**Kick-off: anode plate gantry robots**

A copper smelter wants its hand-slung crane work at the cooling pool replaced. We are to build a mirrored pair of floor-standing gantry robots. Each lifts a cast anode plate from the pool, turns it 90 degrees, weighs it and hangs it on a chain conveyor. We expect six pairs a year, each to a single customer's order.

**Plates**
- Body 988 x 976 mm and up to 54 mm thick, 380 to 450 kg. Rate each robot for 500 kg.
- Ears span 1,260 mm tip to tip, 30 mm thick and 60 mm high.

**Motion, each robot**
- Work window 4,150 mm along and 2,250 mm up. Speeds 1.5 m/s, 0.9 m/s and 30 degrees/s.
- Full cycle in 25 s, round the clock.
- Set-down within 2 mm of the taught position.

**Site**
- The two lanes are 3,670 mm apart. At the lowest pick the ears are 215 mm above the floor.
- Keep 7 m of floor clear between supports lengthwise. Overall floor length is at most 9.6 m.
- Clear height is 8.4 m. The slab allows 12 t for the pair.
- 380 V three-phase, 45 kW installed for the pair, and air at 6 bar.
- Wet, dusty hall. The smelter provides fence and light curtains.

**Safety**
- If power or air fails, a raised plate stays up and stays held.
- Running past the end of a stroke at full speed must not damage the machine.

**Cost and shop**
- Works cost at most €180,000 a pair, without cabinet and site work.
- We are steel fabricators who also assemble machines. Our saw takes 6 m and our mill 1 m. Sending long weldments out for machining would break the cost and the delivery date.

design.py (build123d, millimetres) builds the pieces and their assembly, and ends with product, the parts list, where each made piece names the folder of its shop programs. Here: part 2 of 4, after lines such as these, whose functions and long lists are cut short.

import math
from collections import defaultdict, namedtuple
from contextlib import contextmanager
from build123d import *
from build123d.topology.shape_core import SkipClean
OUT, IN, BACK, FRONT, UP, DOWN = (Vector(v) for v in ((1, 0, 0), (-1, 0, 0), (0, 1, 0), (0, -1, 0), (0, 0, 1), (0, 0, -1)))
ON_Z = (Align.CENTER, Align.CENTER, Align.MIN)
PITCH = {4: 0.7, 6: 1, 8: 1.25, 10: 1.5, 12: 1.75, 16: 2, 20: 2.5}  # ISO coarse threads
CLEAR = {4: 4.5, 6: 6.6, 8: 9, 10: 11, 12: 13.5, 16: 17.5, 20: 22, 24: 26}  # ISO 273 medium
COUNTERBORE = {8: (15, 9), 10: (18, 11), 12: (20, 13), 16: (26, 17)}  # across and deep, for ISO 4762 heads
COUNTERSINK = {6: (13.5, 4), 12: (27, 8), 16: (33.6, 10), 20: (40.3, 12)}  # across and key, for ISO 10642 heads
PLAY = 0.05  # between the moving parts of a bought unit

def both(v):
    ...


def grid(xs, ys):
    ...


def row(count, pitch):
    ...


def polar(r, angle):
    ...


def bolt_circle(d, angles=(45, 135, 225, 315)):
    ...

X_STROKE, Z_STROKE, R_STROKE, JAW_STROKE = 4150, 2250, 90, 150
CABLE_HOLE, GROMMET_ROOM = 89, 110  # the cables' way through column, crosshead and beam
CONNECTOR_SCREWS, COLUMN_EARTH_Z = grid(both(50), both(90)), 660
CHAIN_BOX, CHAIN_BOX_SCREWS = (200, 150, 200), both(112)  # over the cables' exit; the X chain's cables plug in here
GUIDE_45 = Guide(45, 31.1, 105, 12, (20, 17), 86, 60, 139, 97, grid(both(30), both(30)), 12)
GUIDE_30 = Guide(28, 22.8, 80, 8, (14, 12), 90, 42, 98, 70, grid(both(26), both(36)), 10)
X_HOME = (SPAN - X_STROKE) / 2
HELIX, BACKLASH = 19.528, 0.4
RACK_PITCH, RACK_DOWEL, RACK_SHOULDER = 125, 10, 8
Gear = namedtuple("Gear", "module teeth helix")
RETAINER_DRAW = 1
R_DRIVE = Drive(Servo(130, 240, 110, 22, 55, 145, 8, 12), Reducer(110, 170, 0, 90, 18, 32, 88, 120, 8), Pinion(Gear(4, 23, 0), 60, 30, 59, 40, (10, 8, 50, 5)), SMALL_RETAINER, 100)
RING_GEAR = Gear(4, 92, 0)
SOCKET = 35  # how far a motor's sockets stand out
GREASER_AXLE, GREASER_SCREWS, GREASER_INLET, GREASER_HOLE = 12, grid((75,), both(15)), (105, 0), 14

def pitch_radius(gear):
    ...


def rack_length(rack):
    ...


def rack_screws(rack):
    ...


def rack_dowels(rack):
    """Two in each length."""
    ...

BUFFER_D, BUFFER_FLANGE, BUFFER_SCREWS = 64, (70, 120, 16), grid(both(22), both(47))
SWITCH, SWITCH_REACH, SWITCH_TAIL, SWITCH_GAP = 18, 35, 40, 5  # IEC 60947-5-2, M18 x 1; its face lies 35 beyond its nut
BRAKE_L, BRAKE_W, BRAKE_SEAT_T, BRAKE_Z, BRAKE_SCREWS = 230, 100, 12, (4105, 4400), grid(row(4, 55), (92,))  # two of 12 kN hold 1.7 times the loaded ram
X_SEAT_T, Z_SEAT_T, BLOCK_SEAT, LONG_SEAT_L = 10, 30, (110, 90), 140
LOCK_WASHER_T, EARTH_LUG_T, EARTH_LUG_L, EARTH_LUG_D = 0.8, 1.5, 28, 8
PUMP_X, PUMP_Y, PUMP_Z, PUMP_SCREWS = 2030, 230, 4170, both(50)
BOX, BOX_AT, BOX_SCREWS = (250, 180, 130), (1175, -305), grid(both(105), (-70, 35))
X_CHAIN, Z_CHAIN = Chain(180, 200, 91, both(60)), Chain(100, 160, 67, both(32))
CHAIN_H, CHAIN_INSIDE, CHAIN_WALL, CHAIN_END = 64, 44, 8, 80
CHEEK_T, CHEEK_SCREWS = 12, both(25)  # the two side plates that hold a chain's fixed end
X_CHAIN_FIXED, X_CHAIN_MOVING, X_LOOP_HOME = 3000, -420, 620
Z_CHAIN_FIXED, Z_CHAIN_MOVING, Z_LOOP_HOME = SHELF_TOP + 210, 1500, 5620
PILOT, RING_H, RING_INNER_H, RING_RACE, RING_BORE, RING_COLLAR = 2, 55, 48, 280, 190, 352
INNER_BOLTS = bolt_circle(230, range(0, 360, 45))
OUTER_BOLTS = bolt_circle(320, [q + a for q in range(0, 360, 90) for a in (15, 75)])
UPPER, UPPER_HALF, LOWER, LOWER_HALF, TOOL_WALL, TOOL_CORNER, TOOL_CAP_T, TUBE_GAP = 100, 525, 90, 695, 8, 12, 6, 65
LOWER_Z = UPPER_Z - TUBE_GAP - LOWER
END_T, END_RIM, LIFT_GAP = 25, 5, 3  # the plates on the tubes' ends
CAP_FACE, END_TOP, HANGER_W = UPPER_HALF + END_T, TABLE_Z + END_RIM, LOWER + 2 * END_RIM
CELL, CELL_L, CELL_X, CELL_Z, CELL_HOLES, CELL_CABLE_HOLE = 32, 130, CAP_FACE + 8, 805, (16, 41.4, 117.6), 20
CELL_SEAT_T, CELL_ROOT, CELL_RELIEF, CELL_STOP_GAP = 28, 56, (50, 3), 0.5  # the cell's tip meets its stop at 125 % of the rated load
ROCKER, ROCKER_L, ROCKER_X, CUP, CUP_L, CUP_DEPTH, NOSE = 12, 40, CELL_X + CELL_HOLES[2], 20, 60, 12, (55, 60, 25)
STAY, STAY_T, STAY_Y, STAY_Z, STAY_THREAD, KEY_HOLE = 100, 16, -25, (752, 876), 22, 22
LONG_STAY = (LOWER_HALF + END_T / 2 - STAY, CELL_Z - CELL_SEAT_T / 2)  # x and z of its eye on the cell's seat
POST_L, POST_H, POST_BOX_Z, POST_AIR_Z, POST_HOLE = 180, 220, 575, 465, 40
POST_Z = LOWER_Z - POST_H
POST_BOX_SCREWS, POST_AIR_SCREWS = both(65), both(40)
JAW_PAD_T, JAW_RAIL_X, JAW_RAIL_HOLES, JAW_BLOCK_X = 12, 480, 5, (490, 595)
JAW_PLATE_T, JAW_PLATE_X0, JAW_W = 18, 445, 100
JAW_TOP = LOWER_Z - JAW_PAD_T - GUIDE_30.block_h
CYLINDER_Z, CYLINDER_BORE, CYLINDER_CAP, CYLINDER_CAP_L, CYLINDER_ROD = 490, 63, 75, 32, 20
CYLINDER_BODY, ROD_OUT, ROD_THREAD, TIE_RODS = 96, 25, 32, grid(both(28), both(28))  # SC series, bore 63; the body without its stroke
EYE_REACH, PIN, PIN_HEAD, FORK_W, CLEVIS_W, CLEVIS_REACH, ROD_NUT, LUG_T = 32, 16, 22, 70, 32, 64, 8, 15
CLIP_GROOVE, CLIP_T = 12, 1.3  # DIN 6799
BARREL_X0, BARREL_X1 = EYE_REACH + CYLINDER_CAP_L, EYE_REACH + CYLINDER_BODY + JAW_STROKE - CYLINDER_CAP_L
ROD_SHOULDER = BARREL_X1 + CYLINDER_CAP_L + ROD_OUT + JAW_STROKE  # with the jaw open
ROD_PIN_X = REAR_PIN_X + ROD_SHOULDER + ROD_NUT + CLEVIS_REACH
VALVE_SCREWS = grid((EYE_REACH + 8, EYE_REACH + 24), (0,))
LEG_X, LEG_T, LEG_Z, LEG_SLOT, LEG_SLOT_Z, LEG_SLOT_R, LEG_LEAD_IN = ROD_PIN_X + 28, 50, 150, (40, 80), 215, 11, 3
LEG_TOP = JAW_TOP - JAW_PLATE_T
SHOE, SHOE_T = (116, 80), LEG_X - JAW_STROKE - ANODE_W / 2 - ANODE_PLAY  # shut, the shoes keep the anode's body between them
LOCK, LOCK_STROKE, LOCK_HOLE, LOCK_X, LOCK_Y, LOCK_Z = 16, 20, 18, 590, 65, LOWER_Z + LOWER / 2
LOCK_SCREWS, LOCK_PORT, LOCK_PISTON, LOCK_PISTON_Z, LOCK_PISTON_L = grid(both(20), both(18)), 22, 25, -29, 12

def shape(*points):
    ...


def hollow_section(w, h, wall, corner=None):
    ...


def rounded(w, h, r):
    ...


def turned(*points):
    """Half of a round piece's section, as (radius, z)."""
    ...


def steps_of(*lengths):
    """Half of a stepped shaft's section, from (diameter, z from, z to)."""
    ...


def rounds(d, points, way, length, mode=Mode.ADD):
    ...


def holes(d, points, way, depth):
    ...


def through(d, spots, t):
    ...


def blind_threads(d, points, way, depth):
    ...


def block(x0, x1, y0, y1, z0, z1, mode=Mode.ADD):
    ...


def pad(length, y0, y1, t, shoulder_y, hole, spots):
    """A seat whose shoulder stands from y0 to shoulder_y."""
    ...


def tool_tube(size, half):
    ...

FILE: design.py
def make_lower_tube():
    with BuildPart() as part:
        add(tool_tube(LOWER, LOWER_HALF))
        for way in (1, -1):  # the jaw locks' screws and leads
            holes(8, [(way * LOCK_X + x, way * LOWER / 2, z) for x, z in LOCK_SCREWS], FRONT * way, TOOL_WALL)
            holes(LOCK_PORT, [(way * LOCK_X, way * LOWER / 2, 0)], FRONT * way, TOOL_WALL)
    return part.part


def make_upper_tube_cap():
    """Carries the cell's seat and anchors two stay rods. On the end plates x runs across the gripper, and y is the height."""
    with BuildPart() as part:
        block(*both(UPPER / 2 + END_RIM), LOWER_Z + LOWER + LIFT_GAP, END_TOP, 0, END_T)
        through(12, grid((STAY_Y,), STAY_Z), END_T)
        through(CELL_CABLE_HOLE, [(0, CELL_Z + CELL / 2)], END_T)
    return part.part


def make_lower_tube_cap():
    """Rises past the load cell and carries the nose; a key reaches the lower stay's screw through its holes."""
    with BuildPart() as part:
        block(*both(HANGER_W / 2), LOWER_Z - END_RIM, END_TOP, 0, END_T)
        through(KEY_HOLE, grid(both(STAY_Y), STAY_Z[:1]), END_T)
        blind_threads(12, [(-HANGER_W / 2, LONG_STAY[1], END_T / 2)], OUT, STAY_THREAD)
    return part.part


def make_stay_post():
    """Stands on the lower tube's side, beside the upper tube's cap"""
    wall, inner, low, high = LOWER / 2, UPPER / 2 + 2 * END_RIM, LOWER_Z + TOOL_CORNER, LOWER_Z + LOWER - TOOL_CORNER
    with BuildPart() as part:
        extrude(shape((wall, low), (inner, low), (inner + 45, high - 15), (inner + 45, high + 15), (inner + 32, END_TOP), (inner, END_TOP), (inner, high + 15), (wall, high)), END_T, dir=UP)
        through(12, grid((STAY_Y + STAY,), STAY_Z), END_T)
    return part.part


def make_post_cap():
    with BuildPart() as part:
        extrude(rounded(POST_L - 4, LOWER - 4, TOOL_CORNER - 2), TOOL_CAP_T)
    return part.part


def make_upper_cell_seat():
    """x counts from the cell's fixed end. Seat and overload stop are milled in one set-up"""
    end, sides = CELL_L + 2, both(HANGER_W / 2)
    with BuildPart() as part:
        block(CAP_FACE - CELL_X, end, *sides, 0, CELL_SEAT_T)
        block(CELL_ROOT, end, *sides, CELL_SEAT_T - CELL_STOP_GAP, CELL_SEAT_T, Mode.SUBTRACT)
        block(CELL_ROOT, CELL_ROOT + CELL_RELIEF[0], *sides, CELL_SEAT_T - CELL_RELIEF[1], CELL_SEAT_T, Mode.SUBTRACT)
        through(12, grid(CELL_HOLES[:2], (0,)), CELL_SEAT_T)
        blind_threads(12, [(LONG_STAY[0] - CELL_X, sides[0], CELL_SEAT_T / 2)], BACK, STAY_THREAD)
    return part.part


def make_hanger_nose():
    """Reaches over the cell's tip; its origin lies under the rocker pin's cup"""
    with BuildPart() as part:
        block(LOWER_HALF - ROCKER_X - NOSE[0], LOWER_HALF - ROCKER_X, *both(NOSE[1] / 2), 0, NOSE[2])
        through(CUP, [(0, 0)], NOSE[2])
    return part.part


def make_cylinder_post():
    with BuildPart() as part:
        extrude(hollow_section(POST_L, LOWER, TOOL_WALL, TOOL_CORNER), POST_H)
        for way in (OUT, IN):
            holes(8, [way * POST_L / 2 + Vector(0, y, CYLINDER_Z + z - POST_Z) for y, z in TIE_RODS], -way, TOOL_WALL)
        for z, screws in ((POST_BOX_Z, POST_BOX_SCREWS), (POST_AIR_Z, POST_AIR_SCREWS)):
            holes(POST_HOLE, [(0, LOWER / 2, z - POST_Z)], FRONT, TOOL_WALL)
            holes(6, [(x, LOWER / 2, z - POST_Z) for x in screws], FRONT, TOOL_WALL)
    return part.part


def make_jaw_rail_pad():
    # The shoulder takes the side of a size 30 profile rail.
    return pad(JAW_RAIL_HOLES * GUIDE_30.pitch, -20, 20, JAW_PAD_T, -GUIDE_30.w / 2, GUIDE_30.screw, grid(row(JAW_RAIL_HOLES, GUIDE_30.pitch), (0,)))


JAW_SCREWS = [(x + dx, dy) for x in JAW_BLOCK_X for dx, dy in GUIDE_30.holes]


def make_jaw_plate():
    """x counts from the leg's inner face; the wing has the lock's two holes."""
    x0, x1, half, wing = JAW_PLATE_X0 - LEG_X, LEG_T + 10, JAW_W / 2 + 5, LOCK_Y + 20
    locks = [LOCK_X - LEG_X + s for s in (0, JAW_STROKE)]
    with BuildPart() as part:
        extrude(shape((x0, -half), (x1, -half), (x1, 30), (locks[1] + 20, 45), (locks[1] + 20, wing), (locks[0] - 20, wing), (locks[0] - 40, half), (x0, half)), JAW_PLATE_T, dir=UP)
        through(CLEAR[10], [(x - LEG_X, y) for x, y in JAW_SCREWS], JAW_PLATE_T)  # for size 30 guide blocks
        through(LOCK_HOLE, grid(locks, (LOCK_Y,)), JAW_PLATE_T)
    return part.part


def slotted(x0, x1, w, t, lead_in):
    """x runs up the leg from the slot's middle; the anode's ear passes into the slot."""
    with BuildPart() as part:
        block(x0, x1, -w / 2, w / 2, 0, t)
        extrude(rounded(*LEG_SLOT[::-1], LEG_SLOT_R), t, mode=Mode.SUBTRACT)
        chamfer(part.faces().sort_by(Axis.Z)[-1].inner_wires()[0].edges(), lead_in)
    return part.part


def make_jaw_leg():
    return slotted(LEG_Z - LEG_SLOT_Z, LEG_TOP - LEG_SLOT_Z, JAW_W, LEG_T, LEG_LEAD_IN)


def make_jaw_shoe():
    return slotted(*both(SHOE[0] / 2), SHOE[1], SHOE_T, LEG_LEAD_IN)


def make_jaw_lug():
    """Braces the leg and takes the cylinder's clevis; its origin is the pin."""
    leg, top = LEG_X - ROD_PIN_X, LEG_TOP - CYLINDER_Z
    with BuildPart() as part:
        extrude(shape((leg, top - 10), (leg - 10, top), (-80, top), (-80, top - 10), (-22, 25), (-22, -20), (leg - 10, -90), (leg, -90)), LUG_T / 2, both=True)
        holes(PIN, [(0, 0, -LUG_T / 2)], UP, LUG_T)
    return part.part


def pin_section(grip):
    """A headed pin with the groove of an E-clip; the head bears at z = 0."""
    r, groove = (PIN - 0.05) / 2, grip + 0.3
    end = groove + CLIP_T + 0.05
    return [(0, -end - 4), (r - 1, -end - 4), (r, -end - 3), (r, -end), (CLIP_GROOVE / 2, -end), (CLIP_GROOVE / 2, -groove), (r, -groove), (r, 0), (PIN_HEAD / 2, 0), (PIN_HEAD / 2, 4), (0, 4)]


def pin(grip):
    with BuildPart() as part:
        revolve(turned(*pin_section(grip)), Axis.Z)
    return part.part


def make_rear_pin():
    return pin(FORK_W)


def make_rod_pin():
    return pin(CLEVIS_W)


# ---- Bought: fasteners

HEX = {12: (18, 7.5, 10.8), 16: (24, 10, 14.8), 20: (30, 12.5, 18)}  # across flats, head, nut
WASHER = {12: (13, 24, 2.5), 16: (17, 30, 3), 20: (21, 37, 3)}
CAP_HEAD = {4: (7, 3), 6: (10, 5), 8: (13, 6), 10: (16, 8), 12: (18, 10), 16: (24, 14)}  # across, key


def hexagon(flats):
    with BuildSketch() as sketch:
        RegularPolygon(flats / 2, 6, major_radius=False)
    return sketch.sketch


def make_screw(kind, d, length):
    with BuildPart() as part:
        rounds(d, [(0, 0, 0)], DOWN, length)
        if kind == "ISO4017":
            extrude(hexagon(HEX[d][0]), HEX[d][1])
        elif kind == "ISO4762":
            rounds(CAP_HEAD[d][0], [(0, 0, 0)], UP, d)
            extrude(Pos(0, 0, d) * hexagon(CAP_HEAD[d][1]), -0.55 * d, mode=Mode.SUBTRACT)
        elif kind == "ISO7380":
            revolve(turned((0, 0), (0.875 * d, 0), (0.875 * d, 0.1 * d), (0.7 * d, 0.35 * d), (0.4 * d, 0.55 * d), (0, 0.55 * d)), Axis.Z)
            extrude(Pos(0, 0, 0.55 * d) * hexagon(4), -0.35 * d, mode=Mode.SUBTRACT)
        else:
            across, key = COUNTERSINK[d]
            revolve(turned((0, 0), (across / 2, 0), (0, -across / 2)), Axis.Z)
            extrude(hexagon(key), -0.35 * d, mode=Mode.SUBTRACT)
    return part.part


def make_washer(d):
    with BuildPart() as part:
        rounds(WASHER[d][1], [(0, 0, 0)], UP, WASHER[d][2])
        through(WASHER[d][0], [(0, 0)], WASHER[d][2])
    return part.part


def make_nut(d, height):
    with BuildPart() as part:
        extrude(hexagon(HEX[d][0]), height)
        through(d, [(0, 0)], height)
    return part.part


def make_dowel(d, length):
    with BuildPart() as part:
        Cylinder(d / 2, length, align=ON_Z)
        chamfer(part.edges().filter_by(GeomType.CIRCLE), d / 10)
    return part.part


def make_lock_washer():
    with BuildPart() as part:
        rounds(15, [(0, 0, 0)], UP, LOCK_WASHER_T)
        through(8.4, [(0, 0)], LOCK_WASHER_T)
    return part.part


def make_earth_lug():
    with BuildPart() as part:
        rounds(16, [(0, 0, 0)], UP, EARTH_LUG_T)
        block(0, EARTH_LUG_L, *both(EARTH_LUG_D / 2 - 1), 0, EARTH_LUG_T)
        rounds(EARTH_LUG_D, [(EARTH_LUG_L, 0, EARTH_LUG_D / 2 + 0.5)], IN, EARTH_LUG_L / 2)
        through(8.4, [(0, 0)], EARTH_LUG_T)
    return part.part


def make_e_clip():
    with BuildPart() as part:
        rounds(23, [(0, 0, 0)], UP, CLIP_T)
        through(CLIP_GROOVE, [(0, 0)], CLIP_T)
        block(0, 12, -5.1, 5.1, 0, CLIP_T, Mode.SUBTRACT)
    return part.part


def make_eye_bolt():
    with BuildPart() as part:
        revolve(steps_of((20, -30, 0), (40, 0, 14)), Axis.Z)
        with Locations(Pos(0, 0, 40) * Rot(90, 0, 0)):
            Torus(28, 8)
    return part.part


# ---- Bought: guides, racks and gears

def rail_section(guide, play=0.0):
    half = [(0.5, 0), (0.5, 0.25), (0.35, 0.45), (0.35, 0.58), (0.5, 0.75), (0.5, 0.85), (0.39, 1)]
    points = [(x * guide.w + play, z * guide.h + play * (z > 0.8)) for x, z in half]
    return Plane.YZ * shape(*points, *[(-x, z) for x, z in reversed(points)])


def make_rail(guide, count):
    spots = grid(row(count, guide.pitch), (0,))
    with BuildPart() as part:
        extrude(rail_section(guide), count * guide.pitch / 2, both=True)
        through(guide.screw + 1 + guide.screw // 12, spots, guide.h)
        holes(guide.bore[0], [(x, y, guide.h) for x, y in spots], DOWN, guide.bore[1])
    return part.part


BLOCK_THREAD = 16


def make_block(guide):
    """z counts from the rail's seat."""
    low, cap = 0.15 * guide.block_h, guide.w * 0.92
    with BuildPart() as part:
        block(-guide.steel_l / 2, guide.steel_l / 2, -guide.block_w / 2, guide.block_w / 2, low, guide.block_h)
        block(-guide.block_l / 2, guide.block_l / 2, -cap, cap, low, guide.block_h - 2)
        extrude(rail_section(guide, PLAY), guide.block_l, both=True, mode=Mode.SUBTRACT)
        holes(guide.thread, [(x, y, guide.block_h) for x, y in guide.holes], DOWN, BLOCK_THREAD + 2)
    return part.part


BRAKE_H, BRAKE_FLANGE = GUIDE_45.block_h + Z_SEAT_T - BRAKE_SEAT_T, BRAKE_SCREWS[0][1] + 25


def make_rail_brake():
    """z counts from the rail's seat; its flange reaches out past the ram."""
    with BuildPart() as part:
        block(*both(BRAKE_L / 2), *both(BRAKE_W / 2), 0.15 * GUIDE_45.block_h, GUIDE_45.block_h)
        block(*both(BRAKE_L / 2), -BRAKE_W / 2, BRAKE_FLANGE, GUIDE_45.block_h, BRAKE_H)
        extrude(rail_section(GUIDE_45, PLAY), BRAKE_L, both=True, mode=Mode.SUBTRACT)
        through(CLEAR[12], BRAKE_SCREWS, BRAKE_H)
    return part.part


def transverse(gear):
    """Pitch along the rack, and the tangent of the pressure angle there."""
    cos = math.cos(math.radians(gear.helix))
    return math.pi * gear.module / cos, math.tan(math.radians(20)) / cos


def make_rack(rack):
    """Teeth toward +y, the pitch line on y = 0, a gap at x = 0; it is laid from matched lengths and drawn as one"""
    m, length = rack.module, rack_length(rack)
    pitch, slope = transverse(Gear(m, 0, HELIX))
    count, skew = int(length / pitch / 2) + 3, math.tan(math.radians(HELIX)) * rack.size
    tooth = [(pitch / 4 - 1.25 * m * slope, -1.25 * m), (pitch / 4 + m * slope, m), (3 * pitch / 4 - m * slope, m), (3 * pitch / 4 + 1.25 * m * slope, -1.25 * m)]
    edge = [(k * pitch + x - skew / 2, y) for k in range(-count, count) for x, y in tooth]
    bar = Solid.extrude(Face(Wire.make_polygon([(edge[0][0], m - rack.size), (edge[-1][0], m - rack.size), *edge[::-1]])), (skew, 0, rack.size))
    (across, deep), r = COUNTERBORE[rack.screw], CLEAR[rack.screw]
    hole = Solid.revolve(steps_of((r, -1, rack.size - deep), (across, rack.size - deep, rack.size + 1)).face(), 360, Axis.Z)
    ends = [Pos(x) * Box(200, 200, 200) for x in both(length / 2 + 100)]
    with SkipClean():
        return bar.cut(*ends, *[Pos(x, y) * hole for x, y in rack_screws(rack)], *[Pos(x, y) * Cylinder(RACK_DOWEL / 2, 3 * rack.size) for x, y in rack_dowels(rack)])


def gear_face(gear, backlash):
    """Involute teeth, one of them on +x."""
    pitch, slope = transverse(gear)
    r, m = pitch_radius(gear), gear.module
    base, root, tip = r / math.hypot(1, slope), r - 1.25 * m, r + m

    def half(at):
        roll = math.sqrt(max(at / base, 1) ** 2 - 1)
        return math.degrees((pitch / 2 - backlash) / (2 * r) + slope - math.atan(slope) - roll + math.atan(roll))
    radii, edges = [max(base, root), (max(base, root) + tip) / 2, tip], []
    for k in range(gear.teeth):
        middle, following = 360 * k / gear.teeth, 360 * (k + 1) / gear.teeth
        rise, fall = ([polar(at, middle + way * half(at)) for at in radii[::-way]] for way in (-1, 1))
        gap = [fall[-1], *([polar(root, middle + half(base)), polar(root, following - half(base))] if base > root else []), polar(radii[0], following - half(radii[0]))]
        edges += [Edge.make_three_point_arc(*rise), Edge.make_line(rise[-1], fall[0]), Edge.make_three_point_arc(*fall), *map(Edge.make_line, gap, gap[1:])]
    return Face(Wire(edges))


def key_top(drive):
    return drive.reducer.shaft / 2 - drive.pinion.key[3] + drive.pinion.key[1]


def toothed(gear, z, width, backlash):
    """Midway across the face, a tooth lies on +x."""
    twist = math.degrees(width * math.tan(math.radians(gear.helix)) / pitch_radius(gear))
    face = Pos(0, 0, z) * Rot(0, 0, -twist / 2) * gear_face(gear, backlash)
    return Solid.extrude_linear_with_rotation(face, (0, 0, z), (0, 0, width), twist) if twist else Solid.extrude(face, (0, 0, width))


def greaser_z(drive, plate, base_t):
    """From the face that the greaser stands on to the middle of the pinion's teeth."""
    return drive.pinion.teeth_z + drive.pinion.width / 2 - plate.t - plate.seat - base_t


def make_felt_pinion(greaser, middle):
    with SkipClean():
        return toothed(greaser.gear, middle - greaser.width / 2, greaser.width, BACKLASH).cut(Cylinder(GREASER_AXLE / 2 + PLAY, 4 * middle))


def make_greaser_axle(greaser, middle):
    """The hollow axle, on a foot that reaches along +x to its screws and its inlet."""
    low, high = (middle + z for z in both(greaser.width / 2 + PLAY))
    with BuildPart() as part:
        block(-12, 60, -12, 12, 0, low)
        block(60, GREASER_INLET[0] + 12, -25, 25, 0, 20)
        revolve(steps_of((GREASER_AXLE, 0, high), (22, high, high + 3)), Axis.Z)
        through(8, GREASER_SCREWS, 20)
    return part.part


def make_pinion(drive):
    """z counts from the reducer's flange."""
    gear, hub, hub_z, teeth_z, width, key = drive.pinion
    teeth = toothed(gear, teeth_z, width, BACKLASH)
    with BuildPart() as bore:
        rounds(drive.reducer.shaft, [(0, 0, 0)], UP, teeth_z + width + 1)
        block(0, key_top(drive) + 0.3, -key[0] / 2, key[0] / 2, 0, teeth_z + width + 1)
        rounds(drive.retainer.d + 2, [(0, 0, drive.reducer.reach + RETAINER_DRAW)], UP, width)
    with SkipClean():
        return teeth.fuse(Solid.make_cylinder(hub / 2, teeth_z - hub_z, Plane.XY.offset(hub_z))).cut(bore.part)


def key_outline(drive):
    """The DIN 6885 key, on the floor of its keyway."""
    w, h, length, deep = drive.pinion.key
    with BuildSketch() as sketch:
        SlotOverall(length, w)
    return Plane((drive.reducer.shaft / 2 - deep, 0, drive.pinion.hub_z + 2 + length / 2), x_dir=UP, z_dir=OUT) * sketch.sketch


def make_key(drive):
    with BuildPart() as part:
        extrude(key_outline(drive), drive.pinion.key[1])
    return part.part


def race(play):
    r, z = RING_RACE / 2 + play, -RING_H / 2
    return [(r, z - 9), (r + 9, z), (r, z + 9)]


def make_inner_ring():
    """z counts from the face that bears on the ram's foot."""
    with BuildPart() as part:
        revolve(turned((RING_BORE / 2, 0), (RING_BORE / 2, -RING_INNER_H), (RING_RACE / 2 - PLAY, -RING_INNER_H), *race(-PLAY), (RING_RACE / 2 - PLAY, 0)), Axis.Z)
        holes(CLEAR[12], [(x, y, 0) for x, y in INNER_BOLTS], DOWN, RING_H)
        holes(COUNTERBORE[12][0], [(x, y, -RING_INNER_H) for x, y in INNER_BOLTS], UP, COUNTERBORE[12][1])
    return part.part


RING_THREAD = 26


def make_ring_gear():
    top, width = RING_INNER_H - RING_H, R_DRIVE.pinion.width
    with BuildPart() as part:
        rounds(RING_COLLAR - 0.2, [(0, 0, top)], DOWN, RING_INNER_H)
        extrude(Pos(0, 0, top - (RING_INNER_H + width) / 2) * gear_face(RING_GEAR, 0), width, dir=UP)
        revolve(turned((0, 0), (0, -RING_H), (RING_RACE / 2, -RING_H), *race(0), (RING_RACE / 2, 0)), Axis.Z, mode=Mode.SUBTRACT)
        holes(12, [(x, y, -RING_H) for x, y in OUTER_BOLTS], UP, RING_THREAD)
    return part.part


# ---- Bought: servo motors and reducers; the output points along +z from the flange at z = 0

def clipped_square(size, corner):
    """A square whose corners are cut off at that distance from the middle."""
    with BuildSketch() as sketch:
        Rectangle(size, size)
        Rectangle(2 * corner, 2 * corner, rotation=45, mode=Mode.INTERSECT)
    return sketch.sketch


def rotor_section(servo, play=0.0):
    """Shaft, front bearing, magnets, rear bearing, brake disc and encoder disc."""
    d, size, l = servo.shaft, servo.size, servo.length
    return steps_of(*[(across + 2 * play, z0, z1) for across, z0, z1 in (
        (0.4 * size, 12 - l - play, 16 - l + play), (0.5 * d, 16 - l + play, -0.8 * l - play), (0.7 * size, -0.8 * l - play, -0.77 * l + play), (d + 4, -0.77 * l + play, -0.62 * l - play),
        (0.5 * size, -0.62 * l - play, -0.14 * l + play), (d + 10, -0.14 * l + play, 4 + play), (d, 4 + play, servo.reach))])


def sockets(servo):
    """The power socket and the encoder's."""
    return [Vector(servo.size / 2 + SOCKET, 0, -share * servo.length) for share in (0.35, 0.91)]


def make_servo(servo):
    size, l, waist = servo.size, servo.length, servo.circle / 2 - CAP_HEAD[servo.screw][0] / 2 - 3
    with BuildPart() as part:
        extrude(rounded(size, size, 8), -servo.flange)
        rounds(servo.pilot, [(0, 0, 0)], UP, 4)
        extrude(clipped_square(size, waist), -0.66 * l)  # stator
        extrude(clipped_square(size - 6, waist - 2), -0.83 * l)  # brake
        rounds(0.62 * size, [(0, 0, 0)], DOWN, l)  # encoder
        for socket, d in zip(sockets(servo), (0.25 * size, 22)):
            rounds(d, [socket], IN, socket.X)
        holes(CLEAR[servo.screw], [(x, y, 0) for x, y in bolt_circle(servo.circle)], DOWN, servo.flange)
        revolve(rotor_section(servo, PLAY), Axis.Z, mode=Mode.SUBTRACT)
    return part.part


def make_rotor(servo):
    with BuildPart() as part:
        revolve(rotor_section(servo), Axis.Z)
    return part.part


def input_plane(reducer):
    """The face that takes the motor; its z points into the reducer."""
    return Plane((reducer.elbow, 0, -reducer.length), x_dir=UP, z_dir=IN) if reducer.elbow else Plane.XY.offset(-reducer.length)


def carrier_back(reducer):
    return 45 - reducer.length if reducer.elbow else -0.4 * reducer.length


def output_section(drive, play=0.0):
    """Planet carrier, the journal of its taper roller bearings, and the keyed shaft."""
    reducer, shoulder = drive.reducer, drive.pinion.hub_z
    return steps_of((0.7 * reducer.size + 2 * play, carrier_back(reducer) - play, -40 + play), (reducer.shaft + 20 + 2 * play, -40 + play, shoulder), (reducer.shaft, shoulder, reducer.reach))


def input_section(drive, play=0.0):
    """The clamping hub for the motor's shaft, and the first gear."""
    servo, reducer = drive.servo, drive.reducer
    hub, end = servo.reach + 8, reducer.elbow - 20 if reducer.elbow else reducer.length + carrier_back(reducer) - 0.2
    return steps_of((servo.shaft + 40 + 2 * play, 12 - play, hub + play), (24 + 2 * play, hub + play, end - 14 - play), ((89.6 if reducer.elbow else 32) + 2 * play, end - 14 - play, end + play))


REDUCER_THREAD = 24


def clamp_screw(drive):
    """The seat of the screw that draws the hub's slit shut; its head points to -x."""
    return Vector(-6, drive.servo.shaft / 2 + 8.5, 27)


def make_reducer(drive):
    servo, reducer = drive.servo, drive.reducer
    size, face = reducer.size, input_plane(reducer)
    with BuildPart() as part:
        extrude(rounded(size, size, 6), -32)
        rounds(reducer.pilot - 0.03, [(0, 0, 0)], UP, reducer.pilot_h)
        rounds(size - 6, [(0, 0, 0)], DOWN, reducer.length)
        if reducer.elbow:
            extrude(Pos(0, 0, -reducer.length) * rounded(size, size, 15), size / 2, both=True)
            rounds(size - 16, [face.origin], IN, reducer.elbow)
        extrude(face * rounded(servo.size, servo.size, 8), 40)
        holes(servo.pilot + 0.04, [face.origin], face.z_dir, 6)
        holes(servo.shaft + 12, [face.origin], face.z_dir, 14)
        holes(servo.screw, [face.from_local_coords(spot) for spot in bolt_circle(servo.circle)], face.z_dir, REDUCER_THREAD)
        holes(reducer.screw, [(x, y, 0) for x, y in bolt_circle(reducer.circle)], DOWN, REDUCER_THREAD)
        holes(15, [face.from_local_coords(clamp_screw(drive))], -face.x_dir, servo.size)  # for the key
        revolve(output_section(drive, PLAY), Axis.Z, mode=Mode.SUBTRACT)
        revolve(face * input_section(drive, PLAY), Axis(face.origin, face.z_dir), mode=Mode.SUBTRACT)
    return part.part


def make_reducer_input(drive):
    with BuildPart() as part:
        revolve(input_section(drive), Axis.Z)
        through(drive.servo.shaft, [(0, 0)], drive.servo.reach + 2)
        block(-1, 1, 0, drive.servo.shaft + 20, 0, drive.servo.reach, Mode.SUBTRACT)
        for d, way, depth in ((14, IN, 50), (CLEAR[8], OUT, 6), (8, OUT, 50)):
            holes(d, [clamp_screw(drive)], way, depth)
    return part.part


def make_reducer_output(drive):
    with BuildPart() as part:
        revolve(output_section(drive), Axis.Z)
        extrude(key_outline(drive), drive.pinion.key[1], mode=Mode.SUBTRACT)
        holes(drive.retainer.screw, [(0, 0, drive.reducer.reach)], DOWN, 2.25 * drive.retainer.screw)
    return part.part


# ---- Bought: gripper parts; a cylinder's x counts from its rear pin

def cylinder_cap(x0):
    return Plane.YZ.offset(x0) * rounded(CYLINDER_CAP, CYLINDER_CAP, 7)


def make_cylinder():
    """Both end caps, with the tie rods between them."""
    with BuildPart() as part:
        for x in (EYE_REACH, BARREL_X1):
            extrude(cylinder_cap(x), CYLINDER_CAP_L)
        rounds(8, [(BARREL_X0, y, z) for y, z in TIE_RODS], OUT, BARREL_X1 - BARREL_X0)
        rounds(40, [(BARREL_X1, 0, 0)], OUT, CYLINDER_CAP_L + 15)
        for x, way in ((BARREL_X1, UP), (EYE_REACH, DOWN)):  # push-in elbows with throttles, on both ports
            rounds(14, [(x + CYLINDER_CAP_L / 2, 0, 0)], way, CYLINDER_CAP / 2 + 24)
        holes(CYLINDER_ROD + 2 * PLAY, [(BARREL_X1, 0, 0)], OUT, 100)
        block(0, EYE_REACH, -FORK_W / 2, FORK_W / 2, -PIN, PIN)
        rounds(2 * PIN, [(0, -FORK_W / 2, 0)], BACK, FORK_W)
        block(-PIN, PIN + 4, -20, 20, -PIN, PIN, Mode.SUBTRACT)
        holes(PIN, [(0, -FORK_W / 2, 0)], BACK, FORK_W)
        holes(4, [(x, y, CYLINDER_CAP / 2) for x, y in VALVE_SCREWS], DOWN, 10)
    return part.part


PISTON_L = BARREL_X1 - BARREL_X0 - JAW_STROKE
REEDS = (BARREL_X0 + PISTON_L / 2, BARREL_X1 - PISTON_L / 2)  # the switches for closed and open


def make_cylinder_barrel():
    with BuildPart() as part:
        rounds(CYLINDER_BORE + 8, [(BARREL_X0, 0, 0)], OUT, BARREL_X1 - BARREL_X0)
        for x in REEDS:
            block(x - 12, x + 12, -5, 5, -43, -33)
        holes(CYLINDER_BORE, [(BARREL_X0, 0, 0)], OUT, BARREL_X1 - BARREL_X0)
    return part.part


def make_piston_rod():
    with BuildPart() as part:
        rounds(CYLINDER_BORE - 2 * PLAY, [(BARREL_X1, 0, 0)], IN, PISTON_L)
        rounds(CYLINDER_ROD, [(BARREL_X1, 0, 0)], OUT, ROD_SHOULDER - BARREL_X1)
        rounds(16, [(ROD_SHOULDER, 0, 0)], OUT, ROD_THREAD)
    return part.part


def make_rod_clevis():
    half = CLEVIS_W / 2
    with BuildPart() as part:
        rounds(26, [(-CLEVIS_REACH, 0, 0)], OUT, 24)
        block(-44, 19, -half, half, -half, half)
        block(-32, 19, -8, 8, -half, half, Mode.SUBTRACT)
        holes(16, [(-CLEVIS_REACH, 0, 0)], OUT, 40)
        holes(PIN, [(0, -half, 0)], BACK, CLEVIS_W)
    return part.part


EYE_T = 12


def make_eye_bracket():
    with BuildPart() as part:
        extrude(cylinder_cap(-EYE_REACH), EYE_T)
        block(-EYE_REACH, 0, -19.8, 19.8, -PIN, PIN)
        rounds(2 * PIN, [(0, -19.8, 0)], BACK, 39.6)
        holes(PIN, [(0, -20, 0)], BACK, 40)
        holes(CLEAR[8], [(-EYE_REACH, y, z) for y, z in TIE_RODS], OUT, EYE_T)
    return part.part


VALVE_H, VALVE_X = 27, (EYE_REACH, EYE_REACH + 60, EYE_REACH + 115)


def make_valve():
    with BuildPart() as part:
        block(VALVE_X[0], VALVE_X[1], -17, 17, 0, VALVE_H)
        through(CLEAR[4], VALVE_SCREWS, VALVE_H)
    return part.part


def make_valve_coil():
    with BuildPart() as part:
        block(VALVE_X[1], VALVE_X[2], -11, 11, 3, VALVE_H + 2)
    return part.part


def make_load_cell():
    with BuildPart() as part:
        block(0, CELL_L, -CELL / 2, CELL / 2, 0, CELL)
        for way in (FRONT, BACK):  # the gauges' pockets
            holes(22, [Vector(78, 0, CELL / 2) + way * 12], way, CELL)
        rounds(12, [(0, 0, CELL / 2)], IN, 14)
        through(13, grid(CELL_HOLES[:2], (0,)), CELL)
        holes(ROCKER + 1, [(CELL_HOLES[2], 0, CELL)], DOWN, CELL / 2)
    return part.part

def make_rocker_pin():
    r = ROCKER / 2
    with BuildPart() as part:
        revolve(turned((0, 0), (r / 2, 0), (r, 0.7), (r, ROCKER_L - 0.7), (r / 2, ROCKER_L), (0, ROCKER_L)), Axis.Z)
    return part.part


def make_load_cup():
    """z counts from the floor that bears on the rocker pin."""
    with BuildPart() as part:
        rounds(CUP, [(0, 0, -CUP_DEPTH)], UP, CUP_L)
        holes(ROCKER + 1, [(0, 0, 0)], DOWN, CUP_DEPTH)
        extrude(Pos(0, 0, CUP_L - CUP_DEPTH) * hexagon(10), -10, mode=Mode.SUBTRACT)
    return part.part


def make_stay_rod():
    """Two rod ends, screwed into each other and locked; their balls stand 2 proud on each side."""
    eyes = grid((0, STAY), (0,))
    with BuildPart() as part:
        rounds(32, [(x, y, 2) for x, y in eyes], UP, STAY_T - 4)
        rounds(17, [(x, y, 0) for x, y in eyes], UP, STAY_T)
        rounds(11, [(0, 0, STAY_T / 2)], OUT, STAY)
        rounds(15, [(18, 0, STAY_T / 2)], OUT, 40)
        through(12.1, eyes, STAY_T)
    return part.part


def make_jaw_lock():
    """Its origin lies on the bolt's axis, level with the lower tube's middle."""
    wall, nose = LOWER / 2 - LOCK_Y, JAW_TOP + 5 - LOCK_Z
    with BuildPart() as part:
        block(-30, 30, wall, -wall, -52, 28)
        rounds(30, [(0, 0, nose)], UP, -nose)
        holes(LOCK + 2 * PLAY, [(0, 0, nose)], UP, LOCK_PISTON_Z - nose)
        holes(LOCK_PISTON, [(0, 0, LOCK_PISTON_Z)], UP, LOCK_PISTON_L + LOCK_STROKE)
        holes(CLEAR[8], [(x, wall, z) for x, z in LOCK_SCREWS], BACK, -2 * wall)
    return part.part


def make_lock_bolt():
    tip = LEG_TOP - LOCK_Z
    with BuildPart() as part:
        revolve(steps_of((LOCK, tip, LOCK_PISTON_Z), (LOCK_PISTON - 2 * PLAY, LOCK_PISTON_Z, LOCK_PISTON_Z + LOCK_PISTON_L)), Axis.Z)
        chamfer(part.edges().filter_by(GeomType.CIRCLE).sort_by(Axis.Z)[0], 2)
    return part.part


# ---- Bought: buffers, switches, boxes and chains

def make_buffer(buffer):
    """Stands on its flange, with the rod run out."""
    head = buffer.length - 20
    body = head - buffer.stroke - 5
    with BuildPart() as part:
        extrude(rounded(*BUFFER_FLANGE[:2], 6), BUFFER_FLANGE[2])
        revolve(steps_of((BUFFER_D, 0, body), (20, body, head), (48, head, buffer.length)), Axis.Z)
        through(CLEAR[10], BUFFER_SCREWS, BUFFER_FLANGE[2])
    return part.part


def make_grommet(d, wall):
    with BuildPart() as part:
        r = d / 2
        revolve(turned((r - 5, 3), (r + 5, 3), (r + 5, 0), (r, 0), (r, -wall), (r + 2, -wall), (r - 1, -wall - 4), (r - 5, -wall - 4)), Axis.Z)
    return part.part


def make_gland(hole, wall, lanes):
    with BuildPart() as part:
        add(make_grommet(hole, wall))
        rounds(hole - 8, [(0, 0, 3)], DOWN, wall + 7)
        for d, across, above, *_ in lanes:
            holes(d, [(across, above, 3)], DOWN, wall + 7)
    return part.part


def make_switch():
    with BuildPart() as part:
        revolve(steps_of((SWITCH, -SWITCH_REACH, SWITCH_TAIL - 15), (12, SWITCH_TAIL - 15, SWITCH_TAIL)), Axis.Z)
        extrude(hexagon(24), 4)
    return part.part


def make_connector():
    with BuildPart() as part:
        extrude(rounded(125, 205, 10), 6)
        extrude(rounded(105, 150, 12), 45)
        for y in both(45):  # the locking levers
            block(-60, 60, y - 8, y + 8, 20, 32)
        extrude(Pos(0, 0, 30) * rounded(89, 134, 6), 15, mode=Mode.SUBTRACT)
        through(CLEAR[6], CONNECTOR_SCREWS, 6)
    return part.part


def make_junction_box():
    with BuildPart() as part:
        extrude(rounded(BOX[0] - 4, BOX[1] - 4, 8), BOX[2] - 25)
        extrude(Pos(0, 0, BOX[2] - 25) * rounded(*BOX[:2], 10), 25)
        through(6, BOX_SCREWS, 12)
    return part.part


def make_lubricator():
    """z stands out from its arm; x is up."""
    with BuildPart() as part:
        block(-95, 30, -75, 75, 0, 110)
        rounds(90, [(30, 0, 55)], OUT, 45)
        rounds(14, [(30, y, 55) for y in both(60)], OUT, 80)
        through(8, grid((0,), PUMP_SCREWS), 16)
    return part.part


def wall_box(w, h, depth, screws):
    with BuildPart() as part:
        extrude(rounded(w, h, 5), depth)
        block(screws[0] - 9, screws[1] + 9, -10, 10, 0, 4)
        through(CLEAR[6], grid(screws, (0,)), 4)
    return part.part


TOOL_BOX, AIR_BLOCK = (110, 80, 45), (56, 44, 36)


def make_chain_box():
    with BuildPart() as part:
        add(wall_box(*CHAIN_BOX, CHAIN_BOX_SCREWS))
        through(GROMMET_ROOM, [(0, 0)], 5)
    return part.part


def make_tool_box():
    return wall_box(*TOOL_BOX, POST_BOX_SCREWS)


def make_air_block():
    return wall_box(*AIR_BLOCK, POST_AIR_SCREWS)


def chain_runs(axis, pose):
    """Where the loop's middle lies, and the lengths of the fixed and the moving run."""
    if axis == "X":
        loop = X_LOOP_HOME + pose["travel"] / 2
        return loop, X_CHAIN_FIXED - loop, X_HOME + pose["travel"] + X_CHAIN_MOVING - loop
    loop = Z_LOOP_HOME + pose["lift"] / 2
    return loop, loop - Z_CHAIN_FIXED, loop - Z_CHAIN_MOVING - pose["lift"]


def chain_threads(chain, moving):
    """Mouths and ways of the threads in its moving end."""
    way = BACK if chain is X_CHAIN else FRONT
    return [(Vector(moving - CHAIN_END / 2, chain.radius, z) - way * CHAIN_H / 2, way) for z in chain.screws]


def make_chain_cheek():
    with BuildPart() as part:
        Box(CHAIN_END, CHEEK_T, CHAIN_H, align=ON_Z)
        fillet(part.edges().filter_by(Axis.Y).group_by(Axis.Z)[-1], CHAIN_H / 2)
        through(6, grid(CHEEK_SCREWS, (0,)), 14)
    return part.part


def make_chain(chain, fixed, moving):
    """Both runs point along +x from the loop's middle; the fixed one lies on -y."""
    r, w = chain.radius, chain.width / 2

    def band(h):
        with BuildSketch() as sketch:
            Circle(r + h / 2)
            Circle(r - h / 2, mode=Mode.SUBTRACT)
            Rectangle(4 * r, 4 * r, align=(Align.MIN, Align.CENTER), mode=Mode.SUBTRACT)
            for y, run in ((-r, fixed), (r, moving)):
                with Locations((0, y)):
                    Rectangle(run, h, align=(Align.MIN, Align.CENTER))
        return sketch.sketch
    in_loop = round(math.pi * r / chain.pitch)
    links = [Pos((k + 0.5) * chain.pitch, y) for y, run in ((-r, fixed), (r, moving)) for k in range(int((run - CHAIN_END) / chain.pitch))]
    links += [Rot(0, 0, (k + 0.5) * 180 / in_loop) * Pos(0, r) for k in range(in_loop)]
    duct = extrude(band(CHAIN_H), w, both=True) - extrude(band(CHAIN_INSIDE), w - CHAIN_WALL, both=True)
    bracket = Pos(moving, r) * Box(2 * CHAIN_END, 2 * CHAIN_H, 2 * w)
    duct -= extrude(band(CHAIN_H + 2) - band(CHAIN_H - CHAIN_WALL), w - CHAIN_WALL, both=True) - bracket  # the crossbars lie below the side links
    for mouth, way in chain_threads(chain, moving):
        duct -= Solid.make_cylinder(3, (CHAIN_H - CHAIN_INSIDE) / 2, Plane(mouth, z_dir=way))
    window = Box(0.5 * chain.pitch, CHAIN_H + 10, 2 * (w - CHAIN_WALL - 2))
    gaps = [Pos(0, y) * Box(8, 14, 2 * w + 2) for y in both(CHAIN_H / 2)]
    link = window.fuse(*gaps)
    with SkipClean():
        return duct.cut(*[place * link for place in links])


# ---- The list of pieces

STEEL, BLUE, YELLOW = "mild steel S235", "#0b78d0 paint", "#f5b014 paint"
shapes, pieces, mirrors = {}, {}, {}


def made(name, make, finish, mirror="y", material=STEEL):
    """mirror: the piece's own axis across which it is symmetric, so that it serves both units."""
    shapes[name], mirrors[name] = make, mirror
    pieces[name] = {"folder": name.lower().replace(" ", "_"), "material": material, "finish": finish}


def bought(name, sold_as, make, finish="steel", grams=None, threads=(), mirror="y", **more):
    shapes[name], mirrors[name] = make, mirror
    pieces[name] = {"bought": sold_as, "finish": finish, **({"grams": grams} if grams else {}), **({"threads": list(threads)} if threads else {}), **more}


def thread(d, mouth, way, length, male=False, pitch=None):
    return {"male": male, "d": d, "pitch": pitch or PITCH[d], "from": Vector(mouth), "to": Vector(mouth) + way * length}


def screw(d, length, kind="ISO4762"):
    """Cap screws are class 12.9 and bolts 8.8; all go in with medium threadlocker."""
    name = f"{dict(ISO4762='Cap screw', ISO4017='Bolt', ISO7380='Button screw', ISO10642='Countersunk screw')[kind]} M{d}x{length}"
    make, finish = lambda: make_screw(kind, d, length), "zinc steel" if kind in ("ISO4017", "ISO7380") else "blackened steel"
    if kind == "ISO10642" and d > 12:
        head = (COUNTERSINK[d][0] - d) / 2
        bought(name, f"countersunk socket screw M{d} x {length}, 10.9", make, finish, threads=[thread(d, DOWN * head, DOWN, length - head, male=True)], material="bolt steel 23MnB4")
    else:
        bought(name, f"{kind} M{d}x{length}", make, finish)
    return name


def dowel(d, length):
    bought(name := f"Dowel {d}x{length}", f"ISO2338 {d}x{length}", lambda: make_dowel(d, length))
    return name
